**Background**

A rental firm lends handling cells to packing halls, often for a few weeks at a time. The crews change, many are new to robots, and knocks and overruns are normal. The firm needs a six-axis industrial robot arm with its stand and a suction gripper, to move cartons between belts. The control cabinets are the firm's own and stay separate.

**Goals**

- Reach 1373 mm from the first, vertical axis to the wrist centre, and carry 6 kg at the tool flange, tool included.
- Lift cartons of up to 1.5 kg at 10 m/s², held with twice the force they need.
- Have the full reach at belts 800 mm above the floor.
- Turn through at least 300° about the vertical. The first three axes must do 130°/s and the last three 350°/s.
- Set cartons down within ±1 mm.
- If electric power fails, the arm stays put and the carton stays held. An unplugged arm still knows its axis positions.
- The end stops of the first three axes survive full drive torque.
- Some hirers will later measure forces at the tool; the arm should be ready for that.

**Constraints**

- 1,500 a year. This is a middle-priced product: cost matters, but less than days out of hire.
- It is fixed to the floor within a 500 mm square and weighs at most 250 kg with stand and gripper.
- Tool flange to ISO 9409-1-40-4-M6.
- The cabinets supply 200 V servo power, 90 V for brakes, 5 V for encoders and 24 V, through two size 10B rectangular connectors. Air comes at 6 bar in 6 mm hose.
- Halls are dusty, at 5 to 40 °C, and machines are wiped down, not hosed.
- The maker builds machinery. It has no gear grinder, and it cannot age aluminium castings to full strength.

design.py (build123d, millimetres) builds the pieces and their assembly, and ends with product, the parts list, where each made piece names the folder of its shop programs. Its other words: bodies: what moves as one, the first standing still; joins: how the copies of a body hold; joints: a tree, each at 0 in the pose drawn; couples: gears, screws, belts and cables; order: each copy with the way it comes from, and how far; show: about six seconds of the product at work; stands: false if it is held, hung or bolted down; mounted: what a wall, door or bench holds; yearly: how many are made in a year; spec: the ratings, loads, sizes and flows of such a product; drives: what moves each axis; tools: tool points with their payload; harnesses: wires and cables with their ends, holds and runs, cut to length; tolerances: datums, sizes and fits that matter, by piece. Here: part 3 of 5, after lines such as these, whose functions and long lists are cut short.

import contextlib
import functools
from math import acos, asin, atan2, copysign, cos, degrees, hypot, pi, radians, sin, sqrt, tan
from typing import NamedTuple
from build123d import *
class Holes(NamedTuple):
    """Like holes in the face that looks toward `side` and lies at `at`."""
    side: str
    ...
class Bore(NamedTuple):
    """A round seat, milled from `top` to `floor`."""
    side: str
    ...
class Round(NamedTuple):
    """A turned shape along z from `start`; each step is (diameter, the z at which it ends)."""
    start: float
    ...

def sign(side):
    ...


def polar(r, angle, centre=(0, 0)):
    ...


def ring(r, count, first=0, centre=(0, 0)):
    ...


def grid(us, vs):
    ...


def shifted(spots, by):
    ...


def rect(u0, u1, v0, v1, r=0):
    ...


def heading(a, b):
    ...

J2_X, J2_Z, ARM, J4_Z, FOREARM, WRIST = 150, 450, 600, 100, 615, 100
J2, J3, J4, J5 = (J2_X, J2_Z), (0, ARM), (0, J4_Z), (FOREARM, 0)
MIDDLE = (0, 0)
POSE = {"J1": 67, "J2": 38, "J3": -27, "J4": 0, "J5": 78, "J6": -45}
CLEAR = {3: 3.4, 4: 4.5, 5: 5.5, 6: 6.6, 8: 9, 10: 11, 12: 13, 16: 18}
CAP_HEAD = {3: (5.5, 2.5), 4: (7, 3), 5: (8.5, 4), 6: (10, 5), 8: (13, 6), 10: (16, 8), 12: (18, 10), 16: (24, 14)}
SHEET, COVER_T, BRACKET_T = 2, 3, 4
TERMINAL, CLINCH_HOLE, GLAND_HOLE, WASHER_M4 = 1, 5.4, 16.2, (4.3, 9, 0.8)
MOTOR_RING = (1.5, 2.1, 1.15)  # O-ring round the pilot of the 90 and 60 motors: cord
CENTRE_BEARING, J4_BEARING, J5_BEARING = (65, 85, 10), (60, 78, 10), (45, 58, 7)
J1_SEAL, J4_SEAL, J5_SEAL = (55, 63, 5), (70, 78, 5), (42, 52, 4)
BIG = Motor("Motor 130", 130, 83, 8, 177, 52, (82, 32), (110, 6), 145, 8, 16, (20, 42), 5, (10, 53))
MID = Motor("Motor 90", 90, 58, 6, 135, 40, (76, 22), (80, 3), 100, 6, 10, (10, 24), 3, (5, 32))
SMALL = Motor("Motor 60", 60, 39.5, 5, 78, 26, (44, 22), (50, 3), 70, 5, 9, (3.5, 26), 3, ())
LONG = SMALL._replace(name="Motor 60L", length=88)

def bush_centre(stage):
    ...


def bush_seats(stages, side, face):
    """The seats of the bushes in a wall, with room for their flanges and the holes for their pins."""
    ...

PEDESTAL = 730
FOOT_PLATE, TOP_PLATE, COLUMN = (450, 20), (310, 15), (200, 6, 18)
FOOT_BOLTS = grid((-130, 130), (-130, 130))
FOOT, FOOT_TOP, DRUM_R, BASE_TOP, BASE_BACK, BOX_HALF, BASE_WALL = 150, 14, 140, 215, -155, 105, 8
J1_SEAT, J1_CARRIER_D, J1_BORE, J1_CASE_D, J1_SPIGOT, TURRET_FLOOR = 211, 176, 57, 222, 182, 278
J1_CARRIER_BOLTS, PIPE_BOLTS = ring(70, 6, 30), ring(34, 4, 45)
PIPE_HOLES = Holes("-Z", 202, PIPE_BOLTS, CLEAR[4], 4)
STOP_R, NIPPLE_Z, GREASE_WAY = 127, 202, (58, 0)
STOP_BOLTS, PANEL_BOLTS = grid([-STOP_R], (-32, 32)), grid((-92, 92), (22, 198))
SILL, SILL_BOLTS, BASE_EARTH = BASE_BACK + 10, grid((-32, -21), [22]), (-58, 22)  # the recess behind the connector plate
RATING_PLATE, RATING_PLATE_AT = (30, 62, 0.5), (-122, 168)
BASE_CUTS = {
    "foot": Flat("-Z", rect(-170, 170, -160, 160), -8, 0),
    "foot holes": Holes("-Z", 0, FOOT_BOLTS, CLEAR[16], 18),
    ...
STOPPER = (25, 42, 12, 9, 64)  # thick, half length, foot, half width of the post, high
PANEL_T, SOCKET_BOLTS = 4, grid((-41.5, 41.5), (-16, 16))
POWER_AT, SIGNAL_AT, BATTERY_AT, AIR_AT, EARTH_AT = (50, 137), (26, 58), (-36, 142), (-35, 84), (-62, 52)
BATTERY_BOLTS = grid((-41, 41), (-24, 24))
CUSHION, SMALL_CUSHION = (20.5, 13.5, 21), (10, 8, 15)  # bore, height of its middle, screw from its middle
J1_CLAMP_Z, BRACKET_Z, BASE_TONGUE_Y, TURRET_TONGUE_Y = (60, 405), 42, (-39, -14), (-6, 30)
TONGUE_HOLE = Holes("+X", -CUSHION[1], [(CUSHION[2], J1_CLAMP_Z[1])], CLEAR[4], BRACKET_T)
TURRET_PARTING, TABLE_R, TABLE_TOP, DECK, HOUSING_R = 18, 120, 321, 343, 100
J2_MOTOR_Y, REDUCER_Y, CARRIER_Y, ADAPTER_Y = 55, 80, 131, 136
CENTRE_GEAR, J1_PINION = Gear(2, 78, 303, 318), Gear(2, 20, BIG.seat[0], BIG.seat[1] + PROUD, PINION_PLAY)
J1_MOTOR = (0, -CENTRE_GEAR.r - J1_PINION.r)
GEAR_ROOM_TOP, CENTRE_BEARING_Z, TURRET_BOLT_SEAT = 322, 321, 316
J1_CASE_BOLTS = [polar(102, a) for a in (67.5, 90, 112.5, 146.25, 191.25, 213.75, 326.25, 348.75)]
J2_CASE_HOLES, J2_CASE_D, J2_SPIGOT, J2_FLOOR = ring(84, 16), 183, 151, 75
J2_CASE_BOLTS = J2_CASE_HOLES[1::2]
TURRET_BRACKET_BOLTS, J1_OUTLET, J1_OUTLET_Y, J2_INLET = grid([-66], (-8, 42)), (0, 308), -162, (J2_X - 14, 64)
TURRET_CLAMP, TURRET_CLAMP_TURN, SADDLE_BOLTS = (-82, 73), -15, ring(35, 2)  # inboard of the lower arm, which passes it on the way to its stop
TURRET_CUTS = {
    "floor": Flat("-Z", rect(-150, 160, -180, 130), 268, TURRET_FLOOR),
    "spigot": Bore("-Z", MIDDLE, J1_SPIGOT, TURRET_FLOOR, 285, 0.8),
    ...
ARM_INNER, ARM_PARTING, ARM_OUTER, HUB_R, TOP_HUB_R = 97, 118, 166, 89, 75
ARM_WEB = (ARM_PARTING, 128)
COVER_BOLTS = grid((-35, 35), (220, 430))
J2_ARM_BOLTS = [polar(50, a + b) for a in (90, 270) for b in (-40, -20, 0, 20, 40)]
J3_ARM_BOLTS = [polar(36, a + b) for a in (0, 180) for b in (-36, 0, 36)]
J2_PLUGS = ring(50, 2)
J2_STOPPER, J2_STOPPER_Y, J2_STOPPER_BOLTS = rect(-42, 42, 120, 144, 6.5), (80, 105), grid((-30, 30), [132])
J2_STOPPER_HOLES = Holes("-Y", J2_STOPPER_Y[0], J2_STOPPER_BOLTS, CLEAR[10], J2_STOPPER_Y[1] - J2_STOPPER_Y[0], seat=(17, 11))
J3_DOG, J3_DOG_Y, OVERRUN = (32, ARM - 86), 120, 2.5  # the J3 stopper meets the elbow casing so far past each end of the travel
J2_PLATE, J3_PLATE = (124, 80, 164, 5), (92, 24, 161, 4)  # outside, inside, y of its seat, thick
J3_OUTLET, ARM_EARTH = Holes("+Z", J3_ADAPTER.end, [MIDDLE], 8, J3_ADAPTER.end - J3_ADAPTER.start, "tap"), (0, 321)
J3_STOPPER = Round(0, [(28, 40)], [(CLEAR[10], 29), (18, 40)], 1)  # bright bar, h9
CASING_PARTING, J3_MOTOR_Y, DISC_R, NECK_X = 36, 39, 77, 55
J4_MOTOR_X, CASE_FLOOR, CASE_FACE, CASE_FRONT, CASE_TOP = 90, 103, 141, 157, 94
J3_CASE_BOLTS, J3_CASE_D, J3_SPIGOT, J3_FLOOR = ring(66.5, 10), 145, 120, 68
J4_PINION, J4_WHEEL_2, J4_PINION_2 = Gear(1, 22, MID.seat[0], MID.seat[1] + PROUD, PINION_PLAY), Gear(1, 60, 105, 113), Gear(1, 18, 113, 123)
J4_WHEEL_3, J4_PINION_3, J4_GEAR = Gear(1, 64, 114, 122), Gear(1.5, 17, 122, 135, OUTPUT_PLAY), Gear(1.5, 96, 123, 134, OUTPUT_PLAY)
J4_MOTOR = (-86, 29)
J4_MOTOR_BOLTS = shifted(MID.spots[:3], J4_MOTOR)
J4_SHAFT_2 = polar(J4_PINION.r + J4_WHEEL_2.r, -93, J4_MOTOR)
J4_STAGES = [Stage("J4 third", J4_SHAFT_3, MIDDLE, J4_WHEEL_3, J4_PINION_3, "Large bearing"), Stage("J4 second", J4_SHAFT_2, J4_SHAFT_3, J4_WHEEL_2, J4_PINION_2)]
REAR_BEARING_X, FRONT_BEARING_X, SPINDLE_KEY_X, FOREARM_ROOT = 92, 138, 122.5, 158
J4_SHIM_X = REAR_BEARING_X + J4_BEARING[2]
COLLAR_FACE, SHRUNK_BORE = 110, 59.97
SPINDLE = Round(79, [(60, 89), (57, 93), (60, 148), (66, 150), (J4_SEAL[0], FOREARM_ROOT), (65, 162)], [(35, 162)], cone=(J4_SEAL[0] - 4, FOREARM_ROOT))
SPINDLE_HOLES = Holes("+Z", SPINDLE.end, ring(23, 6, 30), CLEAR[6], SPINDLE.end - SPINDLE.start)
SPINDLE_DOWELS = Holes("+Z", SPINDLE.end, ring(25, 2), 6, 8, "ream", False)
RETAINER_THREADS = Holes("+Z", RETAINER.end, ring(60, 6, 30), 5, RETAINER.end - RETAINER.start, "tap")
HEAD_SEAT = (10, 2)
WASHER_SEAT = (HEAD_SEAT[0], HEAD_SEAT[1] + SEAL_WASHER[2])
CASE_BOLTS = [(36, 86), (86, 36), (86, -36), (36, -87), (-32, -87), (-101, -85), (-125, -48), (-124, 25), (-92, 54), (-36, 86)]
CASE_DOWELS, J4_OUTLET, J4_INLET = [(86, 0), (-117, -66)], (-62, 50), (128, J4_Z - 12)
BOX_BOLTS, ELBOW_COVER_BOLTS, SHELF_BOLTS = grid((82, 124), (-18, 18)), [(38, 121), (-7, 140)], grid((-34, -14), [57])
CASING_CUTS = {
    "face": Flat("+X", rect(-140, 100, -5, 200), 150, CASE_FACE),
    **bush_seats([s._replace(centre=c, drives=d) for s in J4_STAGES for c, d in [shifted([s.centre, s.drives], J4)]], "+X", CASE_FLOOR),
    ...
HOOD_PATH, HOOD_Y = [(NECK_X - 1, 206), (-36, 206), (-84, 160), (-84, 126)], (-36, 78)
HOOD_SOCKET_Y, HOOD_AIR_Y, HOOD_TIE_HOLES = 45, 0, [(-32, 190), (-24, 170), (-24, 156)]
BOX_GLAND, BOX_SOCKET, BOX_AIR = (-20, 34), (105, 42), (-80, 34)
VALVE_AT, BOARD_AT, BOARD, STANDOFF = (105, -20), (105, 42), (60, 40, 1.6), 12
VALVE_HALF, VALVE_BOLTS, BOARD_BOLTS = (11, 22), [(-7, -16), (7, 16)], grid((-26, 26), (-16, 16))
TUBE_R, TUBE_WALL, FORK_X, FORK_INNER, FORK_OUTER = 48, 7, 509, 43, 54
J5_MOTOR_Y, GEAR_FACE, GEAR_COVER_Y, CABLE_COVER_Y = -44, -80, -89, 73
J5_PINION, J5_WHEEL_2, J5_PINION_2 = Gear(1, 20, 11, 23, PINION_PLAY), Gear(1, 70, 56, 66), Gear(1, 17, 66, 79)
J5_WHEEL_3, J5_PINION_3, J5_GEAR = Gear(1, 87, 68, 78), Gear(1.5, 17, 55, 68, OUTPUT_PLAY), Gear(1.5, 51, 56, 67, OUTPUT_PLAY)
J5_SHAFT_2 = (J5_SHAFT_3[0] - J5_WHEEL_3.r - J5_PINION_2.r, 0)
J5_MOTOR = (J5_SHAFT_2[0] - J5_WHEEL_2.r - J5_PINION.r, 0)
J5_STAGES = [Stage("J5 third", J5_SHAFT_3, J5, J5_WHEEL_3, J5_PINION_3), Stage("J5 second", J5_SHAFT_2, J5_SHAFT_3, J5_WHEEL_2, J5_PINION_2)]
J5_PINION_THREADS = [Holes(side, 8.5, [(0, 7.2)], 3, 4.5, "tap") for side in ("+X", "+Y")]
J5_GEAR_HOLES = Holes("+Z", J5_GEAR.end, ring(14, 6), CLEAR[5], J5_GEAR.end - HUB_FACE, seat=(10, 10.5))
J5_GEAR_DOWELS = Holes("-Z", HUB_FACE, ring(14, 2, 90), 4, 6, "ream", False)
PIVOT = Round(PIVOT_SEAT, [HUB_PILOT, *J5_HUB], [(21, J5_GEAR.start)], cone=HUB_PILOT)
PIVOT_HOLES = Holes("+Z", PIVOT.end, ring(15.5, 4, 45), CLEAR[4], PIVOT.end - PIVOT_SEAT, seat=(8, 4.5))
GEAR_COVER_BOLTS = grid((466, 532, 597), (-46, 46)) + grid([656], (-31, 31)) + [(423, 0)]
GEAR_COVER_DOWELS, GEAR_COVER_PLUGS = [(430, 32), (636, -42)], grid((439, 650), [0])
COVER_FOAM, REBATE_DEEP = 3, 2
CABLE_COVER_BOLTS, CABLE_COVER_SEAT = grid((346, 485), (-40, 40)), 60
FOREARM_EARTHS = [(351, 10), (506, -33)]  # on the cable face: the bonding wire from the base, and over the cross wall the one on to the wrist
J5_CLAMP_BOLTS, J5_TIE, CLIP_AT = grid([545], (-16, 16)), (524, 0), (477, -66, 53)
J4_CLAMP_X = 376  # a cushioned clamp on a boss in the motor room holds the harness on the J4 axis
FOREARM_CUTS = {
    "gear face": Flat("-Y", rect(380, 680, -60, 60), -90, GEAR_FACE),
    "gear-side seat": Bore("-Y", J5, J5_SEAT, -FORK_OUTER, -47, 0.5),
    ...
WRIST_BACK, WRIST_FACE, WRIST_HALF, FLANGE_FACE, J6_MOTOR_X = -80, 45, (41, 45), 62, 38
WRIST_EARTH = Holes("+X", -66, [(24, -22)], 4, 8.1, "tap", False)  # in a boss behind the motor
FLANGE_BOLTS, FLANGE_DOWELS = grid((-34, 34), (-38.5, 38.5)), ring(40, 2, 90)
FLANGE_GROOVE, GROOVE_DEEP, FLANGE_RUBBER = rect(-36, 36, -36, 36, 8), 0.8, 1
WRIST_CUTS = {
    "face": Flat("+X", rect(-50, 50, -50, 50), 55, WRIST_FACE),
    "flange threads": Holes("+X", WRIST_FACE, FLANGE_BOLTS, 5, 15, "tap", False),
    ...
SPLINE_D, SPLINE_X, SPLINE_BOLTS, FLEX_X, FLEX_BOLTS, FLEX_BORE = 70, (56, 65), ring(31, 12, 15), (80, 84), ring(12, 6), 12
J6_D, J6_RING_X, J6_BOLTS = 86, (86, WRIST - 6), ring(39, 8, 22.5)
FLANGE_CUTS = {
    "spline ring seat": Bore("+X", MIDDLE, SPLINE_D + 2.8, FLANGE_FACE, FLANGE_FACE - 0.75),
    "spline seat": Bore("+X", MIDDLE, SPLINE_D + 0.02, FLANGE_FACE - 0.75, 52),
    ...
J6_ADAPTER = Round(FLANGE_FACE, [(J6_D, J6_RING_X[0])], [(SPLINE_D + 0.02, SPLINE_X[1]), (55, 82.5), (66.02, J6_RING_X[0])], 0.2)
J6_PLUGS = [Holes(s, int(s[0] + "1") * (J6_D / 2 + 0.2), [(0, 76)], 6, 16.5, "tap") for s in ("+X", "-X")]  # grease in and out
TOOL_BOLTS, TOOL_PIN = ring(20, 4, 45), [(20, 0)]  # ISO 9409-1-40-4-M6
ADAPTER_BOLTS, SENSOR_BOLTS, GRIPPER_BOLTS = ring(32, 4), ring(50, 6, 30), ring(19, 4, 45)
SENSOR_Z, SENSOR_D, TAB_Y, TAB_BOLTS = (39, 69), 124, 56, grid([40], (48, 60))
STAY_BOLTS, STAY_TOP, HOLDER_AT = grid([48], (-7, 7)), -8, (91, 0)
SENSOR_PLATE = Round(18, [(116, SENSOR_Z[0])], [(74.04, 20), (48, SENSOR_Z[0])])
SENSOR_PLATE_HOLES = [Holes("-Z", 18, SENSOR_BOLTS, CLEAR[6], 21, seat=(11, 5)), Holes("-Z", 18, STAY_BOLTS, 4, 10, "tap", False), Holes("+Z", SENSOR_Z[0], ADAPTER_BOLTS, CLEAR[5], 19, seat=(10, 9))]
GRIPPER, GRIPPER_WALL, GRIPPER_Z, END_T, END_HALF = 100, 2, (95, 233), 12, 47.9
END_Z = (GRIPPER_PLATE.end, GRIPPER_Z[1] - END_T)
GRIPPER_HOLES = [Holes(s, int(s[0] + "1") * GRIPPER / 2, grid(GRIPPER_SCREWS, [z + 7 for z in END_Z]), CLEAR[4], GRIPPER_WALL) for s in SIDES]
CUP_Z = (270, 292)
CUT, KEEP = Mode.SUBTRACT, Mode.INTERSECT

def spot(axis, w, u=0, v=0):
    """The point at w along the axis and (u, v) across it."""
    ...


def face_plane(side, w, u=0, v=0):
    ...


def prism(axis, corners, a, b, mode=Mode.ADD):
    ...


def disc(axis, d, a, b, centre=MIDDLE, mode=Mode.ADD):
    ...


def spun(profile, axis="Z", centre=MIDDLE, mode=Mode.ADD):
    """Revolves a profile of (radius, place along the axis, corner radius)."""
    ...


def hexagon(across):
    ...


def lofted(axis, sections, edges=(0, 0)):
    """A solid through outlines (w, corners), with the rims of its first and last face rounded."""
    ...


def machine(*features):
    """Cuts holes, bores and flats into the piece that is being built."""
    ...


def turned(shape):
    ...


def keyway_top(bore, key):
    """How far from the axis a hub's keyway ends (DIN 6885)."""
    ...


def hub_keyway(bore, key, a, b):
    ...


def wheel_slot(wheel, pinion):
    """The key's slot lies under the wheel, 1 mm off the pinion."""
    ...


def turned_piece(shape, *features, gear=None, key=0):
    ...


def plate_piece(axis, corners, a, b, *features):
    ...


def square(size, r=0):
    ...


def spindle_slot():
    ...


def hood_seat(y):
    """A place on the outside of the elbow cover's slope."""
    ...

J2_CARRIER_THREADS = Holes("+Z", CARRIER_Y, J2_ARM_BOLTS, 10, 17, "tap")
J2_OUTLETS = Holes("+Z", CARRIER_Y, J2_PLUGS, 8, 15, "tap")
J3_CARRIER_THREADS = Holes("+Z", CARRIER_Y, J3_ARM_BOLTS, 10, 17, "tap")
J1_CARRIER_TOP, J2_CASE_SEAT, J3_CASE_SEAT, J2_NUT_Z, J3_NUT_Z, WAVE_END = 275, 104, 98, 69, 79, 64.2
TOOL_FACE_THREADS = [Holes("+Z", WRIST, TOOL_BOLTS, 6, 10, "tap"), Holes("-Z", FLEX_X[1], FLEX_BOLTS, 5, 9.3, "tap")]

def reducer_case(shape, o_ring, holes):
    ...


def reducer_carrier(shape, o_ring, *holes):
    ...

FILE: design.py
def make_j2_reducer_case():
    holes = Holes("-Z", REDUCER_Y, J2_CASE_HOLES, CLEAR[8], 24)
    return reducer_case(Round(J2_FLOOR + 0.15, [(J2_SPIGOT - 0.03, REDUCER_Y), (J2_CASE_D, J2_CASE_SEAT), (150, 124)], [(130.06, 124)]), 140, holes)


def make_j3_reducer_case():
    holes = Holes("+Z", 116, J3_CASE_BOLTS, CLEAR[6], 36, seat=(10.5, 116 - J3_CASE_SEAT))
    return reducer_case(Round(J3_FLOOR + 0.15, [(J3_SPIGOT - 0.03, REDUCER_Y), (J3_CASE_D, 116), (116, 124)], [(100.06, 124)]), 108, holes)


def make_j2_reducer_carrier():
    shape = Round(61.5, [(88, J2_FLOOR + 2), (130, CARRIER_Y)], [(32, 126), (60, CARRIER_Y)])
    return reducer_carrier(shape, 70, J2_CARRIER_THREADS, J2_OUTLETS, Holes("+Z", CARRIER_Y, J2_PLUGS, 6.8, 54))


def make_j3_reducer_carrier():
    return reducer_carrier(Round(71, [(100, CARRIER_Y)], [(24, 126), (40, CARRIER_Y)]), 48, J3_CARRIER_THREADS)


def input_gear(m, d, bolt, end):
    (body, shoulder), (stud, _) = bolt.outside
    with BuildPart() as piece:
        turned(Round(m.seat[0], [(d, end)], [(m.shaft, m.seat[1] + 1), (body + 0.6, shoulder + 1), (CLEAR[stud], end)], 0.3))
        hub_keyway(m.shaft, m.key, *m.seat)
    return piece.part


def make_circular_spline():
    return turned_piece(Round(SPLINE_X[0], [(SPLINE_D, SPLINE_X[1])], [(51.1, SPLINE_X[1])], 0.3), Holes("-Z", SPLINE_X[0], SPLINE_BOLTS, 3.5, 9))


def make_flexspline():
    shape = Round(SPLINE_X[0], [(51, FLEX_X[0] + 1), (32, FLEX_X[1])], [(49.6, FLEX_X[0]), (FLEX_BORE, FLEX_X[1])], 0.1)
    return turned_piece(shape, Holes("-Z", FLEX_X[0], FLEX_BOLTS, CLEAR[5], 4))


def make_wave_generator():
    return turned_piece(Round(J6_MOTOR_X + SMALL.seat[0], [(18, 57), (49.5, WAVE_END)], [(SMALL.shaft, WAVE_END)], 0.3), key=SMALL.key)


def make_roller_outer_ring():
    a, b = J6_RING_X
    return turned_piece(Round(a - 2, [(66, a), (J6_D, b)], [(56.06, b)]), Holes("+Z", b, J6_BOLTS, CLEAR[3], b - a, seat=(6, 3)))


def make_roller_inner_ring():
    """Its face is the tool flange, ISO 9409-1-40-4-M6; the spigot on its back centres the flexspline."""
    shape = Round(FLEX_X[1] - 3, [(FLEX_BORE - 0.01, FLEX_X[1]), (56, J6_RING_X[1]), (50, WRIST)], lead=0.3)
    return turned_piece(shape, Bore("+Z", MIDDLE, 25, WRIST, WRIST - 6, 0.5), Holes("+Z", WRIST, TOOL_PIN, 6, 6), TOOL_FACE_THREADS)


def bearing_ring(size, inner):
    bore, outside, wide = size
    between, groove = bore + (outside - bore) * 0.32, (outside - bore) * 0.07
    balls = [(between, 0.35 * wide), (between - 2 * groove, 0.65 * wide), (between, wide)]  # the row of balls is drawn as a rib in the outer ring
    track = [(d + 0.6, z + play) for (d, z), play in zip(balls, (-0.02, 0.02, 0))]
    return turned_piece(Round(0, balls, [(bore, wide)], 0.15) if inner else Round(0, [(outside, wide)], track, 0.15))


def oil_seal(size):
    r, outside, wide = size[0] / 2, size[1] / 2, size[2]
    with BuildPart() as piece:
        spun([(r + 0.6, wide), (outside, wide), (outside, 0), (outside - 1, 0), (outside - 1, wide - 1.2), (r + 1.6, wide - 1.2), (r + 1.2, 0.6), (r, 0.6), (r, 1.6)])
    return piece.part


def o_ring(bore, cord):
    with BuildPart() as piece:
        Torus((bore + cord) / 2, cord / 2)
    return piece.part


def make_spindle_nut():
    with BuildPart() as piece:
        turned(Round(0, [(66, 1.5), (80, 11)], [(60, 11)], 0.3))
        with Locations((0, 0, 6)), PolarLocations(40, 4):
            Box(6, 7, 12, mode=CUT)
        with Locations(Rot(0, 0, 45) * face_plane("+X", 40, 0, 6).location):
            Cylinder(2.5, 4, mode=CUT)  # locking screw
    return piece.part


def parallel_key(size):
    wide, high, long = size
    return plate_piece("X", rect(-wide / 2, wide / 2, -long / 2, long / 2, wide / 2), 0, high)


# ---------------------------------------------------------------- bought: fasteners
def shank(d, long, top=0):
    tip = min(0.12 * d, 0.6)
    return [(d / 2, top), (d / 2, tip - long), (d / 2 - tip, -long), (0, -long)]


def cap_screw(d, long):
    head, key = CAP_HEAD[d]
    with BuildPart() as piece:
        spun([(0, d), (head / 2 - d / 11, d), (head / 2, 0.9 * d), (head / 2, 0), *shank(d, long)])
        prism("Z", hexagon(key), 0.45 * d, d, CUT)
    return piece.part


def flat_screw(d, long):
    with BuildPart() as piece:
        spun([(0, 0), (1.12 * d, 0), *shank(d, long, -0.62 * d)])
        prism("Z", hexagon({4: 2.5, 5: 3}[d]), -0.44 * d, 0, CUT)
    return piece.part


def button_screw(d, long):
    with BuildPart() as piece:
        spun([(0, 0.55 * d), (0.39 * d, 0.55 * d), (0.86 * d, 0.25 * d, d / 3), (0.95 * d, 0.08 * d), (0.95 * d, 0), *shank(d, long)])
        prism("Z", hexagon(2.5), 0.22 * d, d, CUT)
    return piece.part


def set_screw(d, long):
    with BuildPart() as piece:
        spun([(0, 0), *shank(d, long)])
        prism("Z", hexagon(d / 2), -0.52 * d, 0, CUT)
    return piece.part


def nut(d, across, high):
    with BuildPart() as piece:
        prism("Z", hexagon(across), 0, high)
        spun([(d / 2, 0), (across / 2, 0), (across * 0.6, across / 14), (across * 0.6, high - across / 14), (across / 2, high), (d / 2, high)], mode=KEEP)
    return piece.part


def dowel(d, long):
    return turned_piece(Round(0, [(d, long)], lead=0.3))


def washer(bore, outside, thick):
    return turned_piece(Round(0, [(outside, thick)], [(bore, thick)], 0.1))


def make_clinch_nut():
    return turned_piece(Round(-0.9, [(CLINCH_HOLE, 0), (7.9, 2)], [(4, 2)], 0))


def make_standoff():
    with BuildPart() as piece:
        spun(rect(1.5, 2.1, 0, STANDOFF))
    return piece.part


def make_grease_nipple():
    with BuildPart() as piece:
        spun([(1, -6), (5, -6), (5, 0), (4, 4), (2.4, 8), (3.3, 10.5, 1.5), (2, 13), (1, 13)])
        prism("Z", hexagon(12), 0, 4)
        disc("Z", 2, -6, 13, mode=CUT)
    return piece.part


# ---------------------------------------------------------------- bought: connectors, air parts and sensor
SOCKET_HIGH, SOCKET_DEEP, HOOD_END, HOOD_EXIT, HOOD_PINS = 29, 14, 142, 6, grid((-23, 23), [35])
CELLS, CELL_FLOOR, BATTERY_CAP_BOLTS = grid((-17.4, 17.4), (-17.4, 17.4)), -45.5, ring(41, 2)
CELL_TOP = CELL_FLOOR + 61.5  # the cells stand 12 out of their box, for the fingers
FUSE_AT, FUSE_HIGH = (-14, 0), 3
BATTERY_THREADS = Holes("+Z", 10, BATTERY_CAP_BOLTS, 4, 9, "tap")
SENSOR_THREADS = [Holes("-Z", SENSOR_Z[0], SENSOR_BOLTS, 6, 10, "tap"), Holes("+Z", SENSOR_Z[1], SENSOR_BOLTS, 6, 10, "tap"), Holes("+Y", TAB_Y, TAB_BOLTS, 4, 8, "tap")]
EJECTOR_THREAD, HOLDER_THREAD = Holes("-Z", 0, [MIDDLE], 10, 13, "tap"), Holes("-Z", 0, [MIDDLE], 4, 10.5, "tap")
SIGNAL_THREAD, SIGNAL_TAIL = Holes("+Z", 4, [MIDDLE], 12, 8, "tap", fine=1), (30, 0, 15.5)
VALVE_HIGH, EJECTOR_HIGH, ELBOW_MOUTH, CLIP_EYE = 32, 44, (20, 0, 38), (0, 12, 19)


def make_socket_housing():
    """Size 10B panel housing with its insert and two locking levers."""
    with BuildPart() as piece:
        prism("Z", rect(-46.5, 46.5, -21.5, 21.5, 4), 0, 4)
        prism("Z", rect(-36.5, 36.5, -21.5, 21.5, 4), 4, SOCKET_HIGH)
        prism("Z", rect(-32, 32, -17, 17, 2), -SOCKET_DEEP, 0)
        for s, y in grid((1, -1), (-24, 21.5)):
            prism("Y", [(s * u, v, 2) for u, v in ((8, 14), (30, 18), (37, 26), (37, 33), (26, 42), (8, 44), (8, 37), (17, 33), (17, 26), (8, 22))], y, y + 2.5)
        machine(Holes("+Z", 4, SOCKET_BOLTS, CLEAR[4], 4), Holes("+Y", 24, HOOD_PINS, 6.1, 48))
    return piece.part


def make_plug_hood():
    with BuildPart() as piece:
        add(lofted("Z", [(z, rect(-36.5, top, -21.4, 21.4, 5)) for z, top in ((SOCKET_HIGH, 36.5), (52, 36.5), (102, 26))], (0, 3)))
        for p in HOOD_PINS:  # the levers latch on these
            disc("Y", 6, -22.1, 22.1, p)
        prism("Z", shifted(hexagon(29), (HOOD_EXIT, 0)), 102, 108)
        spun([(0, 108), (13, 108), (13, 119), (14, 119), (14, HOOD_END, 4), (0, HOOD_END)], "Z", (HOOD_EXIT, 0))
        prism("Z", shifted(hexagon(29), (HOOD_EXIT, 0)), 122, 134)
    return piece.part


def make_battery_box():
    with BuildPart() as piece:
        prism("Z", rect(-46, 46, -39, 39, 5), 0, 4)
        prism("Z", square(72.6, 18), CELL_FLOOR - 3, 4)
        for p in BATTERY_CAP_BOLTS:
            disc("Z", 9, 4, 10, p)
        machine(Holes("+Z", 10, CELLS, 34.3, 10 - CELL_FLOOR), Holes("+Z", 4, BATTERY_BOLTS, CLEAR[4], 4), BATTERY_THREADS)
    return piece.part


def make_battery_cap():
    with BuildPart() as piece:
        prism("Z", square(72.6, 18), 4, CELL_TOP + 7)
        prism("Z", rect(-47, 47, -6, 6, 4), 10, 14)
        prism("Z", square(69.4, 16.4), 4, CELL_TOP + 4, CUT)
        for p in CELLS:
            disc("Z", 10, CELL_TOP, CELL_TOP + 4, p)  # contact springs
        machine(Holes("+Z", 14, BATTERY_CAP_BOLTS, CLEAR[4], 4, sink=8.96))
    return piece.part


def make_cell():
    return turned_piece(Round(0, [(33.6, 60), (9, 61.5)]))


def make_battery_fuse():
    return turned_piece(Round(0, [(7.4, FUSE_HIGH)]))


def cushioned_clamp(size):
    """It lies on z = 0; the harness runs along y, over the origin."""
    bore, r, bolt = size
    with BuildPart() as piece:
        prism("Y", [(-r, 0, r), (bolt + 6, 0), (bolt + 6, 3), (r, 3, 2), (r, 2 * r, r), (-r, 2 * r, r)], -7.5, 7.5)
        machine(Holes("+Y", 7.5, [(0, r)], bore, 15), Holes("+Z", 3, [(bolt, 0)], CLEAR[4], 3))
    return piece.part


def make_air_union():
    """An air fitting through a wall whose outer face is z = 0; it takes 6 mm hose outside and 4 mm inside."""
    with BuildPart() as piece:
        turned(Round(-14, [(13, -8), (16, 0), (12, 16)], lead=0.3))
        prism("Z", hexagon(19), 0, 4)
        machine(Holes("+Z", 16, [MIDDLE], 4, 30, seat=(6, 15)))
    return piece.part


def make_signal_socket():
    with BuildPart() as piece:
        turned(Round(-12, [(13, -8), (16, 0)], lead=0.3))
        prism("Z", hexagon(19), 0, 4)
        machine(SIGNAL_THREAD)
    return piece.part


def make_signal_plug():
    """Angled M12 plug; its cable leaves along x."""
    tail, _, z = SIGNAL_TAIL
    with BuildPart() as piece:
        turned(Round(-2, [(12, 4), (14.5, 10), (12, 21)]))
        spun([(0, 0), (5.2, 0), (5.2, 18), (3.5, tail), (0, tail)], "X", (0, z))
    return piece.part


def make_gland():
    with BuildPart() as piece:
        spun([(5.2, -8), (8, -8), (8, 0), (7.6, 3.5), (7.6, 5.5), (9.5, 5.5), (9.5, 19, 6), (7, 25), (5.2, 25)])
        prism("Z", hexagon(19), 0, 3.5)
        disc("Z", 10.4, -8, 25, mode=CUT)
    return piece.part


def make_air_elbow():
    with BuildPart() as piece:
        disc("Z", 16, -8, 0)
        prism("Z", hexagon(19), 0, 5)
        disc("Z", 16, 5, 18)
        with Locations((0, 0, 18)):
            Sphere(8.5)
            Cylinder(7.5, hypot(20, 20), rotation=(0, 45, 0), align=(Align.CENTER, Align.CENTER, Align.MIN))
            Cylinder(2, 30, rotation=(0, 45, 0), align=(Align.CENTER, Align.CENTER, Align.MIN), mode=CUT)
        disc("Z", 4.2, -8, 20, mode=CUT)
    return piece.part


def make_valve():
    (wide, long), port = VALVE_HALF, [(0, BOX_GLAND[1] - STANDOFF)]
    ports = Holes("-Y", -long, port, 4, long + 3), Holes("+X", wide, port, 4, wide - 3), Holes("+X", wide, port, 3, wide)
    return plate_piece("Z", rect(-wide, wide, -long, long, 2), 0, VALVE_HIGH, Holes("-Z", 0, VALVE_BOLTS, CLEAR[3], VALVE_HIGH), *ports)


def make_ejector():
    return plate_piece("Z", square(26, 3), 0, EJECTOR_HIGH, EJECTOR_THREAD, Holes("-Z", 0, [MIDDLE], 4, EJECTOR_HIGH), Holes("+X", 13, [(0, 24)], 6, 13))


def make_cup_stem():
    z = GRIPPER_Z[1]
    with BuildPart() as piece:
        turned(Round(z - 22, [(10, z), (16, z + 14), (19, z + 18), (18, CUP_Z[0]), (8, CUP_Z[0] + 6), (12, CUP_Z[0] + 7.5)], lead=0.3))  # the cup hangs on the last collar
        prism("Z", hexagon(17), z, z + 8)
        disc("Z", 4, z - 22, CUP_Z[1], mode=CUT)
    return piece.part


def make_suction_cup():
    wall = [(3.85, 0), (10, 0, 1), (11, 4, 1), (18.5, 8, 1.5), (11, 14, 1), (17.5, 21), (16.5, 22), (8, 14, 1), (15, 8, 0.5), (9, 6), (3.85, 6)]
    with BuildPart() as piece:
        spun(shifted(wall, (0, CUP_Z[0])))
    return piece.part


def make_force_sensor():
    with BuildPart() as piece:
        turned(Round(SENSOR_Z[0], [(SENSOR_D, SENSOR_Z[1])], lead=1))
        prism("Z", rect(20, 50, 30, TAB_Y, 2), SENSOR_Z[0] + 1, SENSOR_Z[1] - 1)
        disc("X", 15, 50, 62, (46, sum(SENSOR_Z) / 2))  # its socket stays empty
        machine(SENSOR_THREADS)
    return piece.part


def make_cable_holder():
    return turned_piece(Round(0, [(22, 24)], lead=3), HOLDER_THREAD, Holes("+X", 11, [(0, 16)], 8, 22))


def make_conduit_clip():
    _, y, z = CLIP_EYE
    with BuildPart() as piece:
        prism("X", [(-6, 0), (y + 8, 0), (y + 8, z + 8, 7.5), (y - 7.5, z + 8, 7.5), (y - 7.5, 4), (-6, 4, 1)], -12, 12)
        machine(Holes("+Z", 4, [MIDDLE], CLEAR[4], 4), Holes("+X", 12, [(y, z)], 10.2, 24))
    return piece.part


# ---------------------------------------------------------------- the links' places
BASE = Pos(0, 0, PEDESTAL) * Rot(0, 0, 180)
TURRET = BASE * Rot(0, 0, POSE["J1"])
LOWER = TURRET * Pos(J2_X, 0, J2_Z) * Rot(0, POSE["J2"], 0)
ELBOW = LOWER * Pos(0, 0, ARM) * Rot(0, POSE["J3"], 0)
GEAR_CASE = ELBOW * Pos(0, 0, J4_Z)
FORE = GEAR_CASE * Rot(POSE["J4"], 0, 0)
HAND = FORE * Pos(FOREARM, 0, 0) * Rot(0, POSE["J5"], 0)
OUTPUT = HAND * Rot(POSE["J6"], 0, 0) * face_plane("+X", 0).location
TOOL = OUTPUT * Pos(0, 0, WRIST)
BOX = GEAR_CASE * Pos(0, 0, CASE_TOP)


def at(frame, side, w, centre=MIDDLE, spin=0):
    """A place whose z looks toward `side` of the frame."""
    return frame * face_plane(side, w, *centre).location * Rot(0, 0, spin)


def point(frame, *p):
    return [round(v, 4) for v in (frame * Pos(*p)).position]


def way(frame, direction):
    direction = spot(direction, sign(direction)) if isinstance(direction, str) else Vector(direction).normalized()
    return [round(v, 7) for v in (frame * Pos(direction)).position - frame.position]


def meshed(spin, gear, centre, mate, mate_centre):
    """The turn of `mate` at which its teeth fall into those of `gear`."""
    line = heading(centre, mate_centre)
    return line + 180 + 180 / mate.teeth - (spin - line) * gear.teeth / mate.teeth


# ---------------------------------------------------------------- assembly, step by step
PLACES, BODIES, CLOSED, JOINS, ORDER = {}, {}, {}, [], []
BENCHES = [ORDER]


def put(piece, body, *places):
    """Notes copies of a piece on a body, and gives their names."""
    names = [f"{piece}-{len(PLACES.get(piece, [])) + k + 1}" for k in range(len(places))]
    PLACES.setdefault(piece, []).extend(places)
    BODIES.setdefault(body, []).extend(names)
    return names


def step(names, frame, side, travel):
    BENCHES[-1].append({"put": names, "from": way(frame, side), "travel": travel})
    return names


def fit(piece, body, place, side="+Z", travel=60, press=None):
    """Puts one copy on, from that side of its own place."""
    name = step(put(piece, body, place), place, side, travel)[0]
    if press:
        JOINS.append([name, press, "press"])
    return name


def lock(into, *names):
    """Threadlocker, or the sealant with which seal bolts and plugs come coated."""
    JOINS.extend([name, into, "glue"] for name in names)


def screws(size, body, frame, side, w, spots, kind="Screw", past=20, locked=None):
    names = step(put(f"{kind} {size}", body, *[at(frame, side, w, p) for p in spots]), frame, side, float(size.split("x")[1]) + past)
    if locked:
        lock(locked, *names)

def clinch_nuts(body, frame, side, w, spots, sheet):
    for p in spots:
        fit("Clinch nut", body, at(frame, side, w, p), travel=10, press=sheet)


def dowels(body, frame, holes, into, size="4x12"):
    for p in holes.spots:
        fit("Dowel " + size, body, at(frame, holes.side, holes.at - sign(holes.side) * holes.depth, p), travel=20, press=into)


def bearing(piece, place, side, housing, shaft, travel=60):
    """housing and shaft: the body, and the copy on which that ring is pressed."""
    rings = step(put(piece + " outer", housing[0], place) + put(piece + " inner", shaft[0], place), place, side, travel)
    JOINS.extend([name, seat[1], "press"] for name, seat in zip(rings, (housing, shaft)) if seat[1])


def motor(m, body, axis, place, spin=0):
    """Gives the place of the rotor."""
    rotor = place * Rot(0, 0, spin)
    parts = [put(f"{m.name} {part}", body, place)[0] for part in ("stator", "brake", "pulse coder")]
    step(parts + put(f"{m.name} rotor", axis + " rotor", rotor), place, "-Z", 20)
    return rotor


def motor_ring(m, body, place, travel=30):
    fit(f"Motor {m.size} ring", body, at(place, "+Z", MOTOR_RING[2] / 2), "-Z", travel)


@contextlib.contextmanager
def aside(name, frame, side, travel):
    """What is put on inside this block is built aside, and then goes on as one."""
    BENCHES.append([])
    yield
    steps = BENCHES.pop()
    BENCHES[-1].append({"group": name, "steps": steps})
    step(["@" + name], frame, side, travel)


def bushes(stages, body, frame, side, face, into):
    for stage in stages:
        dowels(body, frame, bush_seats(stages, side, face)[stage.name + " pin"], into, "2x6")
        plane = Plane(spot(side, face, *bush_centre(stage)), spot(side, 0, *polar(1, stage.across)), spot(side, sign(side)))
        fit(stage.bearing + " bush", body, frame * plane.location, travel=50)


def gear_train(stages, body, frame, side, walls, gear, spin):
    """Each shaft gets its key, wheel and bearings on the press, and is put into mesh from the side. Gives the last wheel's turn."""
    for stage in stages:
        spin, gear = meshed(spin, gear, stage.drives, stage.pinion, stage.centre), stage.wheel
        name, place, slot = stage.name + " shaft", at(frame, side, 0, stage.centre, spin), wheel_slot(stage.wheel, stage.pinion)
        with aside(stage.name + " gear assembly", frame, spot(side, 0, *polar(1, heading(stage.drives, stage.centre))), 50):
            shaft = fit(name, name, place)
            fit("Wheel key", name, place * Pos(slot.floor, 0, (slot.corners[0][1] + slot.corners[2][1]) / 2), "+X", 15)
            fit(stage.name + " wheel", name, place, "-Z" if stage.wheel.start < stage.pinion.start else "+Z", 40, press=shaft)
            for end, wall in zip(("-Z", "+Z"), walls):
                bearing(stage.bearing, at(place, end, wall), "+Z", (body, None), (name, shaft), 20)
    return spin


def bracket_clamp(axis, body, place):
    """The slit block is sprung over the laid harness, and its saddle is screwed down on the bracket from above."""
    fit(f"{axis} clamp block", body, place, travel=40)
    fit("Clamp saddle", body, place, travel=45)
    step(put("Washer M4", body, *[at(place, "+Z", SHEET, p) for p in SADDLE_BOLTS]), place, "+Z", 45)
    screws("M4x8", body, place, "+Z", SHEET + WASHER_M4[2], SADDLE_BOLTS)
    closed(f"{axis} clamp block", "Screw M4x8")


def closed(clamp, screw, copy=None):
    """Notes that the last such screw has closed a clamp round the harness."""
    CLOSED[f"{clamp}-{copy or len(PLACES[clamp])}"] = f"{screw}-{len(PLACES[screw])}"


def harness_clamp(piece, body, place, size, screw):
    """It is sprung over the harness, and its screw closes it."""
    fit(piece, body, place, travel=30)
    screws(screw, body, place, "+Z", 3, [(size[2], 0)])
    closed(piece, "Screw " + screw)


def through_wall(piece, body, place, t=SHEET):
    fit(piece, body, place, travel=30)
    fit("Lock nut", body, at(place, "-Z", -t), travel=18)


def build_base():
    floor = Rot(0, 0, 180)
    foot = fit("Pedestal foot", "base", floor)
    column = fit("Pedestal column", "base", at(floor, "+Z", FOOT_PLATE[1]))
    top = fit("Pedestal top", "base", at(BASE, "+Z", -TOP_PLATE[1]))
    JOINS.extend([[foot, column, "weld"], [column, top, "weld"]])  # MAG fillets all round
    fit("Base", "base", BASE)
    screws("M16x50", "base", BASE, "+Z", FOOT_TOP, FOOT_BOLTS)
    step(put("Nut M16", "base", *[at(BASE, "-Z", -TOP_PLATE[1], p) for p in FOOT_BOLTS]), BASE, "-Z", 30)
    fit("Grease nipple", "base", at(BASE, "+X", BASE_CUTS["nipple seat"].floor, (0, NIPPLE_Z)))
    fit("J1 stopper", "base", at(BASE, "+Z", BASE_CUTS["stopper seat"].floor, (-STOP_R, 0)))
    screws("M10x25", "base", BASE, "+Z", BASE_CUTS["stopper seat"].floor + STOPPER[2], STOP_BOLTS)
    fit("Pipe ring", "base", at(BASE, "+Z", PIPE_HOLES.at - 0.75))
    fit("Cable pipe", "base", BASE)
    screws("M4x10", "base", BASE, "+Z", PIPE_HOLES.at + PIPE_HOLES.depth, PIPE_BOLTS)
    fit("J1 carrier ring", "base", at(BASE, "+Z", J1_SEAT + 0.75), travel=150)
    step(put("J1 reducer carrier", "base", BASE) + put("J1 reducer case", "turret", TURRET), BASE, "+Z", 150)
    screws("M12x80", "base", BASE, "+Z", J1_CARRIER_TOP, J1_CARRIER_BOLTS, locked="Base-1")
    with aside("centre gear", TURRET, "+Z", 100):
        gear = fit("J1 centre gear", "J1 centre gear", TURRET)
        bearing("Centre bearing", at(TURRET, "+Z", CENTRE_BEARING_Z), "+Z", ("turret", None), ("J1 centre gear", gear))
    fit("Base bracket", "base", BASE, "-X", 190)
    screws("M5x12", "base", BASE, "-X", SILL - BRACKET_T, SILL_BOLTS)
    JOINS.append([fit("Rating plate", "base", at(BASE, "+Y", BOX_HALF, RATING_PLATE_AT)), "Base-1", "glue"])


def close_base():
    harness_clamp("Cushioned clamp", "base", at(BASE, "-X", CUSHION[1], (0, J1_CLAMP_Z[0]), 180), CUSHION, "M4x8")
    screws("M5x10", "base", BASE, "-X", SILL - TERMINAL, [BASE_EARTH], "Earth screw")
    outer = BASE_BACK - PANEL_T
    with aside("connector plate", BASE, "-X", 70):
        fit("Connector plate", "base", at(BASE, "+X", outer))
        for place in SOCKETS:
            fit("Socket housing", "base", place)
            screws("M4x8", "base", place, "+Z", 4, SOCKET_BOLTS)
        through_wall("Air union", "base", AIR_INLET, PANEL_T)
        fit("Battery box", "base", BATTERY)
        screws("M4x8", "base", BATTERY, "+Z", 4, BATTERY_BOLTS)
        JOINS.append([fit("Battery fuse", "base", FUSE, travel=15), "Battery box-1", "glue"])  # soldered to the box's plus tag, which isn't drawn
        screws("M5x12", "base", BASE, "+X", BASE_BACK + TERMINAL, [EARTH_AT], "Earth screw")
        fit("Nut M5", "base", at(BASE, "-X", outer - TERMINAL, EARTH_AT))  # over the earth lead's ring
    screws("M8x16", "base", BASE, "-X", outer, PANEL_BOLTS)


def build_turret():
    fit("J1 case ring", "turret", at(TURRET, "+Z", TURRET_FLOOR - 0.75), travel=80)
    with aside("turret", TURRET, "+Z", 90):
        turret = fit("Turret", "turret", TURRET)
        fit("J1 seal", "turret", at(TURRET, "+Z", TURRET_CUTS["seal seat"].top), "-Z", 70, turret)
        screws("M16x20", "turret", TURRET, "-Z", TURRET_FLOOR, [(STOP_R, 0)], "Dog", locked=turret)
        fit("Grease nipple", "turret", at(TURRET, "+Z", TURRET_CUTS["nipple seat"].floor, TURRET_CUTS["nipple seat"].centre))
    screws("M10x50", "turret", TURRET, "+Z", TURRET_BOLT_SEAT, J1_CASE_BOLTS, locked="J1 reducer case-1")
    screws("M10x16", "turret", TURRET, "-Y", J1_OUTLET_Y, [J1_OUTLET], "Seal bolt", locked=turret)
    fit("Ring G105", "turret", at(J1_DRIVE, "+Z", BIG.pilot[1] + 1.2), "-Z", 30)
    with aside("J1 motor", TURRET, "+Z", 70):
        rotor = motor(BIG, "turret", "J1", J1_DRIVE, 180 - meshed(0, CENTRE_GEAR, MIDDLE, J1_PINION, J1_MOTOR))
        fit("J1 pinion", "J1 rotor", rotor)
        fit("Washer M10", "J1 rotor", at(rotor, "+Z", J1_PINION.end))
        lock("Motor 130 rotor-1", fit("Nut M10", "J1 rotor", at(rotor, "+Z", J1_PINION.end + 2)))
    screws("M8x20", "turret", J1_DRIVE, "-Z", -BIG.flange, BIG.spots, past=BIG.length + 30)


def reducer_motor(axis, m, body, place, nut_z, bolts, locked=None):
    with aside(axis + " motor", place, "-Z", 130):
        rotor = motor(m, body, axis, place)
        bolt = fit(axis + " draw bolt", axis + " rotor", rotor)
        lock(BODIES[axis + " rotor"][0], bolt)
        fit(axis + " input gear", axis + " rotor", rotor, travel=90)
        lock(bolt, fit("Nut M6" if m is BIG else "Nut M5", axis + " rotor", at(rotor, "+Z", nut_z)))
    screws(bolts, body, place, "-Z", -m.flange, m.spots, past=m.length + 30, locked=locked)


def build_lower_arm():
    case, hub = at(TURRET, "+Y", 0, J2), at(LOWER, "+Y", 0)
    fit("J2 case ring", "turret", at(case, "+Z", J2_FLOOR + 0.8))
    step(put("J2 reducer case", "turret", case) + put("J2 reducer carrier", "lower arm", hub), hub, "+Z", 60)
    screws("M8x35", "turret", case, "+Z", J2_CASE_SEAT, J2_CASE_BOLTS, locked="Turret-1")
    fit("J2 carrier ring", "lower arm", at(hub, "+Z", CARRIER_Y - 0.75))
    fit("J2 adapter", "lower arm", at(hub, "+Z", CARRIER_Y))
    with aside("lower arm", LOWER, "+Y", 80):
        fit("Lower arm", "lower arm", LOWER)
        stopper = fit("J2 stopper", "lower arm", LOWER, "-Y")
        screws("M10x35", "lower arm", LOWER, "-Y", J2_STOPPER_Y[0] + J2_STOPPER_HOLES.seat[1], J2_STOPPER_BOLTS)
        JOINS.append([fit("J2 buffer", "lower arm", LOWER, "-Y"), stopper, "glue"])
        fit("J3 stopper", "lower arm", at(LOWER, "-Y", J3_DOG_Y, J3_DOG))
        screws("M10x45", "lower arm", LOWER, "-Y", J3_DOG_Y - J3_STOPPER.inside[0][1], [J3_DOG])
    fit("J2 plate", "lower arm", at(hub, "+Z", J2_PLATE[2]))
    screws("M10x50", "lower arm", hub, "+Z", sum(J2_PLATE[2:]), J2_ARM_BOLTS, locked="J2 reducer carrier-1")
    screws("M8x50", "lower arm", hub, "+Z", sum(J2_PLATE[2:]), J2_PLUGS, "Seal bolt", locked="J2 reducer carrier-1")
    fit("Ring G115", "turret", at(J2_DRIVE, "+Z", 1.2), "-Z", 50)
    reducer_motor("J2", BIG, "turret", J2_DRIVE, J2_NUT_Z, "M8x20")


def build_gear_case():
    casing, cover, spindle = fit("Elbow casing", "elbow", ELBOW), "J4 cover-1", at(FORE, "+X", 0)
    dowels("elbow", ELBOW, CASING_CUTS["dowels"], casing)
    fit("Grease nipple", "elbow", at(ELBOW, "-Z", CASING_CUTS["nipple seat"].floor, CASING_CUTS["nipple seat"].centre))
    fit("Grease nipple", "elbow", at(ELBOW, "-Y", CASING_CUTS["J4 nipple seat"].floor, J4_INLET))
    bushes(J4_STAGES, "elbow", GEAR_CASE, "+X", CASE_FLOOR, casing)
    fit("J4 seal", "elbow", at(GEAR_CASE, "-X", COLLAR_FACE), "-Z", press=casing)  # lip toward the grease
    with aside("J4 gears", FORE, "+X", 90):  # the wheels overlap, so the train goes in meshed
        shaft = fit("J4 spindle", "forearm", spindle)
        dowels("forearm", spindle, SPINDLE_DOWELS, shaft, "6x16")
        bearing("J4 bearing", at(spindle, "+Z", FRONT_BEARING_X), "-Z", ("elbow", None), ("forearm", None), 80)
        fit("J4 retainer", "elbow", at(GEAR_CASE, "+X", 0), "-Z", 80)
        fit("J4 spacer", "forearm", at(spindle, "+Z", J4_GEAR.end), "-Z", 80)
        fit("Spindle key", "forearm", spindle * Pos(spindle_slot().floor, 0, SPINDLE_KEY_X), "+X", 15)
        fit("J4 output gear", "forearm", spindle, "-Z", 80, shaft)
        fit("J4 seal sleeve", "forearm", spindle, "-Z", 40, shaft)
        second = gear_train(J4_STAGES, "elbow", GEAR_CASE, "+X", (CASE_FLOOR, CASE_FACE), J4_GEAR, POSE["J4"])
    with aside("J4 cover", GEAR_CASE, "+X", 60):  # on liquid sealant, which isn't drawn
        bushes(J4_STAGES, "elbow", GEAR_CASE, "-X", CASE_FACE, fit("J4 cover", "elbow", GEAR_CASE))
    screws("M5x25", "elbow", GEAR_CASE, "+X", CASE_FRONT - HEAD_SEAT[1], CASE_BOLTS)
    step(put("Seal washer", "elbow", *[at(GEAR_CASE, "+X", CASE_FRONT - WASHER_SEAT[1], p) for p in RETAINER_THREADS.spots]), GEAR_CASE, "+X", 20)
    screws("M5x20", "elbow", GEAR_CASE, "+X", CASE_FRONT - HEAD_SEAT[1], RETAINER_THREADS.spots, "Seal bolt", locked="J4 retainer-1")
    fit("J4 shim", "forearm", at(spindle, "+Z", J4_SHIM_X), "-Z", 100)  # ground to the step from the sleeve to the bearing's shoulder, measured now
    bearing("J4 bearing", at(spindle, "+Z", REAR_BEARING_X), "-Z", ("elbow", casing), ("forearm", None), 100)
    fit("Spindle nut", "forearm", at(spindle, "-Z", REAR_BEARING_X), travel=100)
    screws("M6x10", "elbow", GEAR_CASE, "+X", CASE_FRONT, [J4_OUTLET], "Seal bolt", locked=cover)
    fit("J4 seal", "elbow", at(GEAR_CASE, "+X", CASE_FRONT - J4_SEAL[2]), press=cover)
    motor_ring(MID, "elbow", J4_DRIVE)
    with aside("J4 motor", GEAR_CASE, "-X", 60):
        rotor = motor(MID, "elbow", "J4", J4_DRIVE, 90 + meshed(second, J4_WHEEL_2, J4_SHAFT_2, J4_PINION, J4_MOTOR))
        fit("J4 pinion", "J4 rotor", rotor)
        fit("Pinion washer", "J4 rotor", at(rotor, "+Z", J4_PINION.end))
        lock("Motor 90 rotor-1", fit("Nut M5", "J4 rotor", at(rotor, "+Z", J4_PINION.end + 1.2)))
    screws("M6x18", "elbow", GEAR_CASE, "-X", J4_MOTOR_X - MID.flange, J4_MOTOR_BOLTS, "Seal bolt", MID.length + 30, casing)


def build_elbow():
    case, hub = at(ELBOW, "+Y", 0), at(LOWER, "+Y", 0, J3)
    with aside("elbow", LOWER, "-Y", 50):
        build_gear_case()
        fit("J3 case ring", "elbow", at(case, "+Z", J3_FLOOR + 0.8))
        step(put("J3 reducer case", "elbow", case) + put("J3 reducer carrier", "lower arm", hub), hub, "+Z", 60)
        screws("M6x30", "elbow", case, "+Z", J3_CASE_SEAT, J3_CASE_BOLTS, locked="Elbow casing-1")
        fit("J3 carrier ring", "lower arm", at(hub, "+Z", CARRIER_Y - 0.75))
        fit("J3 adapter", "lower arm", at(hub, "+Z", CARRIER_Y))
    fit("J3 plate", "lower arm", at(hub, "+Z", J3_PLATE[2]))
    screws("M10x45", "lower arm", hub, "+Z", sum(J3_PLATE[2:]), J3_ARM_BOLTS, locked="J3 reducer carrier-1")
    screws("M8x35", "lower arm", hub, "+Z", J3_PLATE[2], [MIDDLE], "Seal bolt", locked="J3 adapter-1")
    motor_ring(MID, "elbow", J3_DRIVE)
    reducer_motor("J3", MID, "elbow", J3_DRIVE, J3_NUT_Z, "M6x18", "Elbow casing-1")


def build_forearm():
    forearm = fit("Forearm", "forearm", FORE, "+X")
    screws("M6x100", "forearm", FORE, "-X", SPINDLE.start, SPINDLE_HOLES.spots, locked=forearm)
    fit("Cable guide", "forearm", at(FORE, "+X", 0), "-Z", 120, "J4 spindle-1")
    dowels("forearm", FORE, FOREARM_CUTS["dowels"], forearm)
    for side, inward in (("-Y", "+Y"), ("+Y", "-Y")):
        fit("J5 seal", "forearm", at(FORE, inward, sign(side) * (FORK_INNER + J5_SEAL[2]), J5), "-Z", press=forearm)  # lip toward the grease
    bushes(J5_STAGES, "forearm", FORE, "-Y", -FORK_OUTER, forearm)
    wrist = fit("Wrist housing", "wrist", HAND, "+Z", 120)
    dowels("wrist", HAND, WRIST_CUTS["dowels"], wrist)

    def hub(piece, side):
        name = fit(piece, "wrist", at(HAND, side, 0))
        bearing("J5 bearing", at(HAND, side, sign(side) * (FORK_OUTER - J5_BEARING[2])), "-Z", ("forearm", None), ("wrist", name), 20)
        return name

    with aside("J5 output gear", FORE, "-Y", 60):
        dowels("wrist", at(HAND, "-Y", 0), J5_GEAR_DOWELS, hub("J5 output gear", "-Y"))
    screws("M5x25", "wrist", HAND, "-Y", J5_GEAR_HOLES.seat[1] - J5_GEAR.end, J5_GEAR_HOLES.spots, "Seal bolt", locked=wrist)
    fit("J5 shim", "forearm", at(FORE, "+Y", FOREARM_CUTS["cable-side seat"].floor, J5))
    with aside("J5 pivot", FORE, "+Y", 40):
        hub("J5 pivot", "+Y")
    screws("M4x20", "wrist", HAND, "+Y", PIVOT.end - PIVOT_HOLES.seat[1], PIVOT_HOLES.spots, locked=wrist)
    with aside("J5 gears", FORE, "-Y", 60):  # the wheels overlap, so the pair goes in meshed
        second = gear_train(J5_STAGES, "forearm", FORE, "-Y", (FORK_OUTER, -GEAR_FACE), J5_GEAR, -POSE["J5"])
    with aside("gear cover", FORE, "-Y", 60):  # on liquid sealant, which isn't drawn
        bushes(J5_STAGES, "forearm", FORE, "+Y", GEAR_FACE, fit("Gear cover", "forearm", FORE))
    screws("M5x20", "forearm", FORE, "-Y", GEAR_COVER_Y, GEAR_COVER_BOLTS, "Flat screw")
    screws("M6x8", "forearm", FORE, "-Y", GEAR_COVER_Y, GEAR_COVER_PLUGS, "Grease plug", locked="Gear cover-1")
    motor_ring(LONG, "forearm", J5_DRIVE, 120)
    with aside("J5 motor", FORE, "+Y", 140):
        rotor = motor(LONG, "forearm", "J5", J5_DRIVE, meshed(second, J5_WHEEL_2, J5_SHAFT_2, J5_PINION, J5_MOTOR))
        fit("J5 pinion", "J5 rotor", rotor)
        for holes, floor in zip(J5_PINION_THREADS, (keyway_top(SMALL.shaft, SMALL.key) - 0.2, SMALL.shaft / 2)):
            screws("M3x4", "J5 rotor", rotor, holes.side, floor + 4, holes.spots, "Set screw", locked="J5 pinion-1")
    screws("M5x16", "forearm", J5_DRIVE, "-Z", -SMALL.flange, SMALL.spots, "Seal bolt", locked=forearm)


def build_wrist():
    unit = at(HAND, "+X", 0)
    fit("J5 cable clamp", "forearm", FORE, "+Y")
    screws("M4x10", "forearm", FORE, "+Y", FORK_OUTER + COVER_T, J5_CLAMP_BOLTS)
    screws("M4x8", "wrist", HAND, "+X", WRIST_EARTH.at + TERMINAL, WRIST_EARTH.spots, "Earth screw", 120)  # while the housing is empty
    screws("M4x8", "forearm", FORE, "+Y", FORK_OUTER + TERMINAL, FOREARM_EARTHS[1:], "Earth screw")
    with aside("J6 unit", HAND, "+X", 130):
        fit("Wrist flange", "wrist", HAND)
        fit("Flange gasket", "wrist", at(HAND, "+X", WRIST_FACE + (GROOVE_DEEP - FLANGE_RUBBER) / 2), "-Z", 20)
        motor_ring(SMALL, "wrist", J6_DRIVE)
        motor(SMALL, "wrist", "J6", J6_DRIVE)
        screws("M5x14", "wrist", J6_DRIVE, "-Z", -SMALL.flange, SMALL.spots, locked="Wrist flange-1")
        fit("Wave generator", "J6 rotor", unit)
        fit("Shaft washer", "J6 rotor", at(unit, "+Z", WAVE_END))
        screws("M3x8", "J6 rotor", unit, "+Z", WAVE_END + 1.6, [MIDDLE], locked="Motor 60 rotor-1")
        with aside("J6 output", HAND, "+X", 40):
            step(put("Roller outer ring", "wrist", unit) + put("Roller inner ring", "tool", OUTPUT), unit, "+Z", 20)
            fit("Dowel 6x16", "tool", at(TOOL, "+Z", -6, TOOL_PIN[0]), press="Roller inner ring-1")  # with the inner ring's back on the anvil, so that the rollers take no load
            fit("Flexspline", "tool", OUTPUT, "-Z")
            screws("M5x12", "tool", OUTPUT, "-Z", FLEX_X[0], FLEX_BOLTS, locked="Roller inner ring-1")
            fit("J6 adapter ring", "wrist", at(unit, "+Z", J6_ADAPTER.inside[1][1] + 0.75), "-Z")
            fit("J6 adapter", "wrist", unit, "-Z")
            fit("Circular spline", "wrist", unit, "-Z")
            screws("M3x16", "wrist", unit, "-Z", SPLINE_X[0], SPLINE_BOLTS)
            fit("Spline ring", "wrist", at(unit, "+Z", (FLANGE_FACE + FLANGE_CUTS["spline ring seat"].floor) / 2), "-Z")
        screws("M3x40", "wrist", unit, "+Z", J6_RING_X[1] - 3, J6_BOLTS, locked="Wrist flange-1")
    screws("M5x30", "wrist", HAND, "+X", FLANGE_FACE, FLANGE_BOLTS, locked="Wrist housing-1")
    for holes in J6_PLUGS:
        screws("M6x8", "wrist", unit, holes.side, holes.at - sign(holes.side) * 0.5, holes.spots, "Grease plug", locked="J6 adapter-1")


def build_covers():
    """The bare brackets go on first. The harness is threaded from the open base to the wrist; then each clamp is closed round it, and the covers follow."""
    fit("Turret bracket", "turret", TURRET, travel=40)
    fit("Motor shield", "turret", TURRET)
    screws("M6x16", "turret", TURRET, "+Z", DECK + BRACKET_T + COVER_T, TURRET_BRACKET_BOLTS)
    with aside("elbow bracket", ELBOW, "-X", 110):
        clinch_nuts("elbow", CLAMPS[3], "-Z", -SHEET, SADDLE_BOLTS, fit("Elbow bracket", "elbow", ELBOW))
    screws("M6x12", "elbow", ELBOW, "-Y", J3_MOTOR_Y - SHEET, SHELF_BOLTS)
    for place in POWER_PLUGS:
        fit("Power plug", "turret", place, "+X", 12)
    close_base()
    fit("Cushioned clamp", "turret", at(TURRET, "+X", TONGUE_HOLE.at, (0, J1_CLAMP_Z[1])), travel=30)
    screws("M4x12", "turret", TURRET, "-X", TONGUE_HOLE.at - BRACKET_T, TONGUE_HOLE.spots)  # from behind, where the key has room
    fit("Nut M4", "turret", at(TURRET, "+X", TONGUE_HOLE.at + 3, TONGUE_HOLE.spots[0]), travel=15)
    closed("Cushioned clamp", "Nut M4")
    bracket_clamp("J2", "turret", CLAMPS[0])
    screws("M5x10", "lower arm", LOWER, "+Y", ARM_WEB[1] + TERMINAL, [ARM_EARTH], "Earth screw")
    # In the channel each saddle is slid in under the harness and its block is sprung round it; the cover is laid on and screwed to them from outside
    hanging = (("J2", CLAMPS[1], 2), ("J3", CLAMPS[2], 1))
    for axis, place, _ in hanging:
        with aside(axis + " saddle", place, "-Z", 60):
            clinch_nuts("lower arm", place, "+Z", SHEET, SADDLE_BOLTS, fit("Clamp saddle", "lower arm", place))
        fit(axis + " clamp block", "lower arm", place, "-Z")
    fit("Arm cover", "lower arm", LOWER, "+Y")
    for axis, place, copy in hanging:
        screws("M4x8", "lower arm", place, "-Z", -COVER_T, SADDLE_BOLTS)
        closed(axis + " clamp block", "Screw M4x8", copy)
    screws("M8x16", "lower arm", LOWER, "+Y", ARM_OUTER + COVER_T, COVER_BOLTS)
    bracket_clamp("J3", "elbow", CLAMPS[3])
    screws("M4x8", "forearm", FORE, "+Y", FORK_OUTER + TERMINAL, FOREARM_EARTHS[:1], "Earth screw")
    harness_clamp("Forearm clamp", "forearm", at(FORE, "+Y", -SMALL_CUSHION[1], (J4_CLAMP_X, 0), 90), SMALL_CUSHION, "M4x12")
    with aside("elbow cover", ELBOW, "+Z", 100):
        fit("Elbow cover", "elbow", ELBOW)
        through_wall("Signal socket", "elbow", ELBOW * hood_seat(HOOD_SOCKET_Y), COVER_T)
        through_wall("Air union", "elbow", ELBOW * hood_seat(HOOD_AIR_Y), COVER_T)
    screws("M6x12", "elbow", ELBOW, "+Y", HOOD_Y[1] + COVER_T, ELBOW_COVER_BOLTS)
    with aside("cable cover", FORE, "+Y", 60):
        cover = fit("Cable cover", "forearm", FORE, "+Y")
        JOINS.append([fit("Cover gasket", "forearm", at(FORE, "+Y", FORK_OUTER + REBATE_DEEP - COVER_FOAM), "-Z", 20), cover, "glue"])  # self-adhesive
    screws("M6x18", "forearm", FORE, "+Y", CABLE_COVER_SEAT, CABLE_COVER_BOLTS)
    step(put("Cell", "base", *[at(BATTERY, "+Z", CELL_FLOOR, p) if p[0] * p[1] > 0 else at(BATTERY, "-Z", CELL_TOP, p) for p in CELLS]), BATTERY, "+Z", 80)
    fit("Battery cap", "base", BATTERY)
    screws("M4x12", "base", BATTERY, "+Z", 14, BATTERY_CAP_BOLTS, "Flat screw")
    for k, place in enumerate(SOCKETS):
        JOINS.append([fit("Plug hood", "base", place), f"Socket housing-{k + 1}", "snap"])  # two levers are swung over its pins

def build_tool():
    fit("Tool adapter", "tool", TOOL)
    screws("M6x16", "tool", TOOL, "+Z", 8, TOOL_BOLTS)
    with aside("sensor plate", TOOL, "+Z", 40):
        fit("Sensor plate", "tool", TOOL)
        fit("Cable stay", "tool", TOOL, "-Z")
        screws("M4x10", "tool", TOOL, "-Z", SENSOR_PLATE.start - COVER_T, STAY_BOLTS)
        fit("Cable holder", "tool", at(TOOL, "+Z", STAY_TOP + COVER_T, HOLDER_AT))
        screws("M4x12", "tool", TOOL, "-Z", STAY_TOP, [HOLDER_AT])
    screws("M5x16", "tool", TOOL, "+Z", 30, ADAPTER_BOLTS)
    fit("Force sensor", "tool", TOOL)
    for u, v in SENSOR_BOLTS:  # each comes in from the side, under the wrist flange
        names = put("Screw M6x25", "tool", at(TOOL, "-Z", SENSOR_PLATE.start + SENSOR_PLATE_HOLES[0].seat[1], (u, v)))
        BENCHES[-1].append({"put": names, "path": [[round(31 * w, 4) for w in way(TOOL, toward)] for toward in ("-Z", (u, v, 0))]})
    fit("Sensor tab", "tool", TOOL, "+Y")
    screws("M4x10", "tool", TOOL, "+Y", TAB_Y + BRACKET_T, TAB_BOLTS)
    fit("Gripper plate", "tool", TOOL)
    screws("M6x20", "tool", TOOL, "+Z", 81, SENSOR_BOLTS)
    fit("Gripper end", "tool", at(TOOL, "+Z", END_Z[0]))
    screws("M5x20", "tool", TOOL, "+Z", END_Z[0] + END_T, GRIPPER_BOLTS)
    fit("Gripper tube", "tool", TOOL)
    through_wall("Air elbow", "tool", AIR_ELBOW, GRIPPER_WALL)
    with aside("suction head", TOOL, "+Z", 80):
        fit("Gripper end", "tool", at(TOOL, "+Z", END_Z[1]))
        stem = fit("Cup stem", "tool", TOOL)
        lock(stem, fit("Ejector", "tool", at(TOOL, "-Z", END_Z[1])))  # it blows off through this end's windows
        fit("Suction cup", "tool", TOOL, press=stem)
    for holes in GRIPPER_HOLES:
        screws("M4x10", "tool", TOOL, holes.side, holes.at, holes.spots, "Button screw")
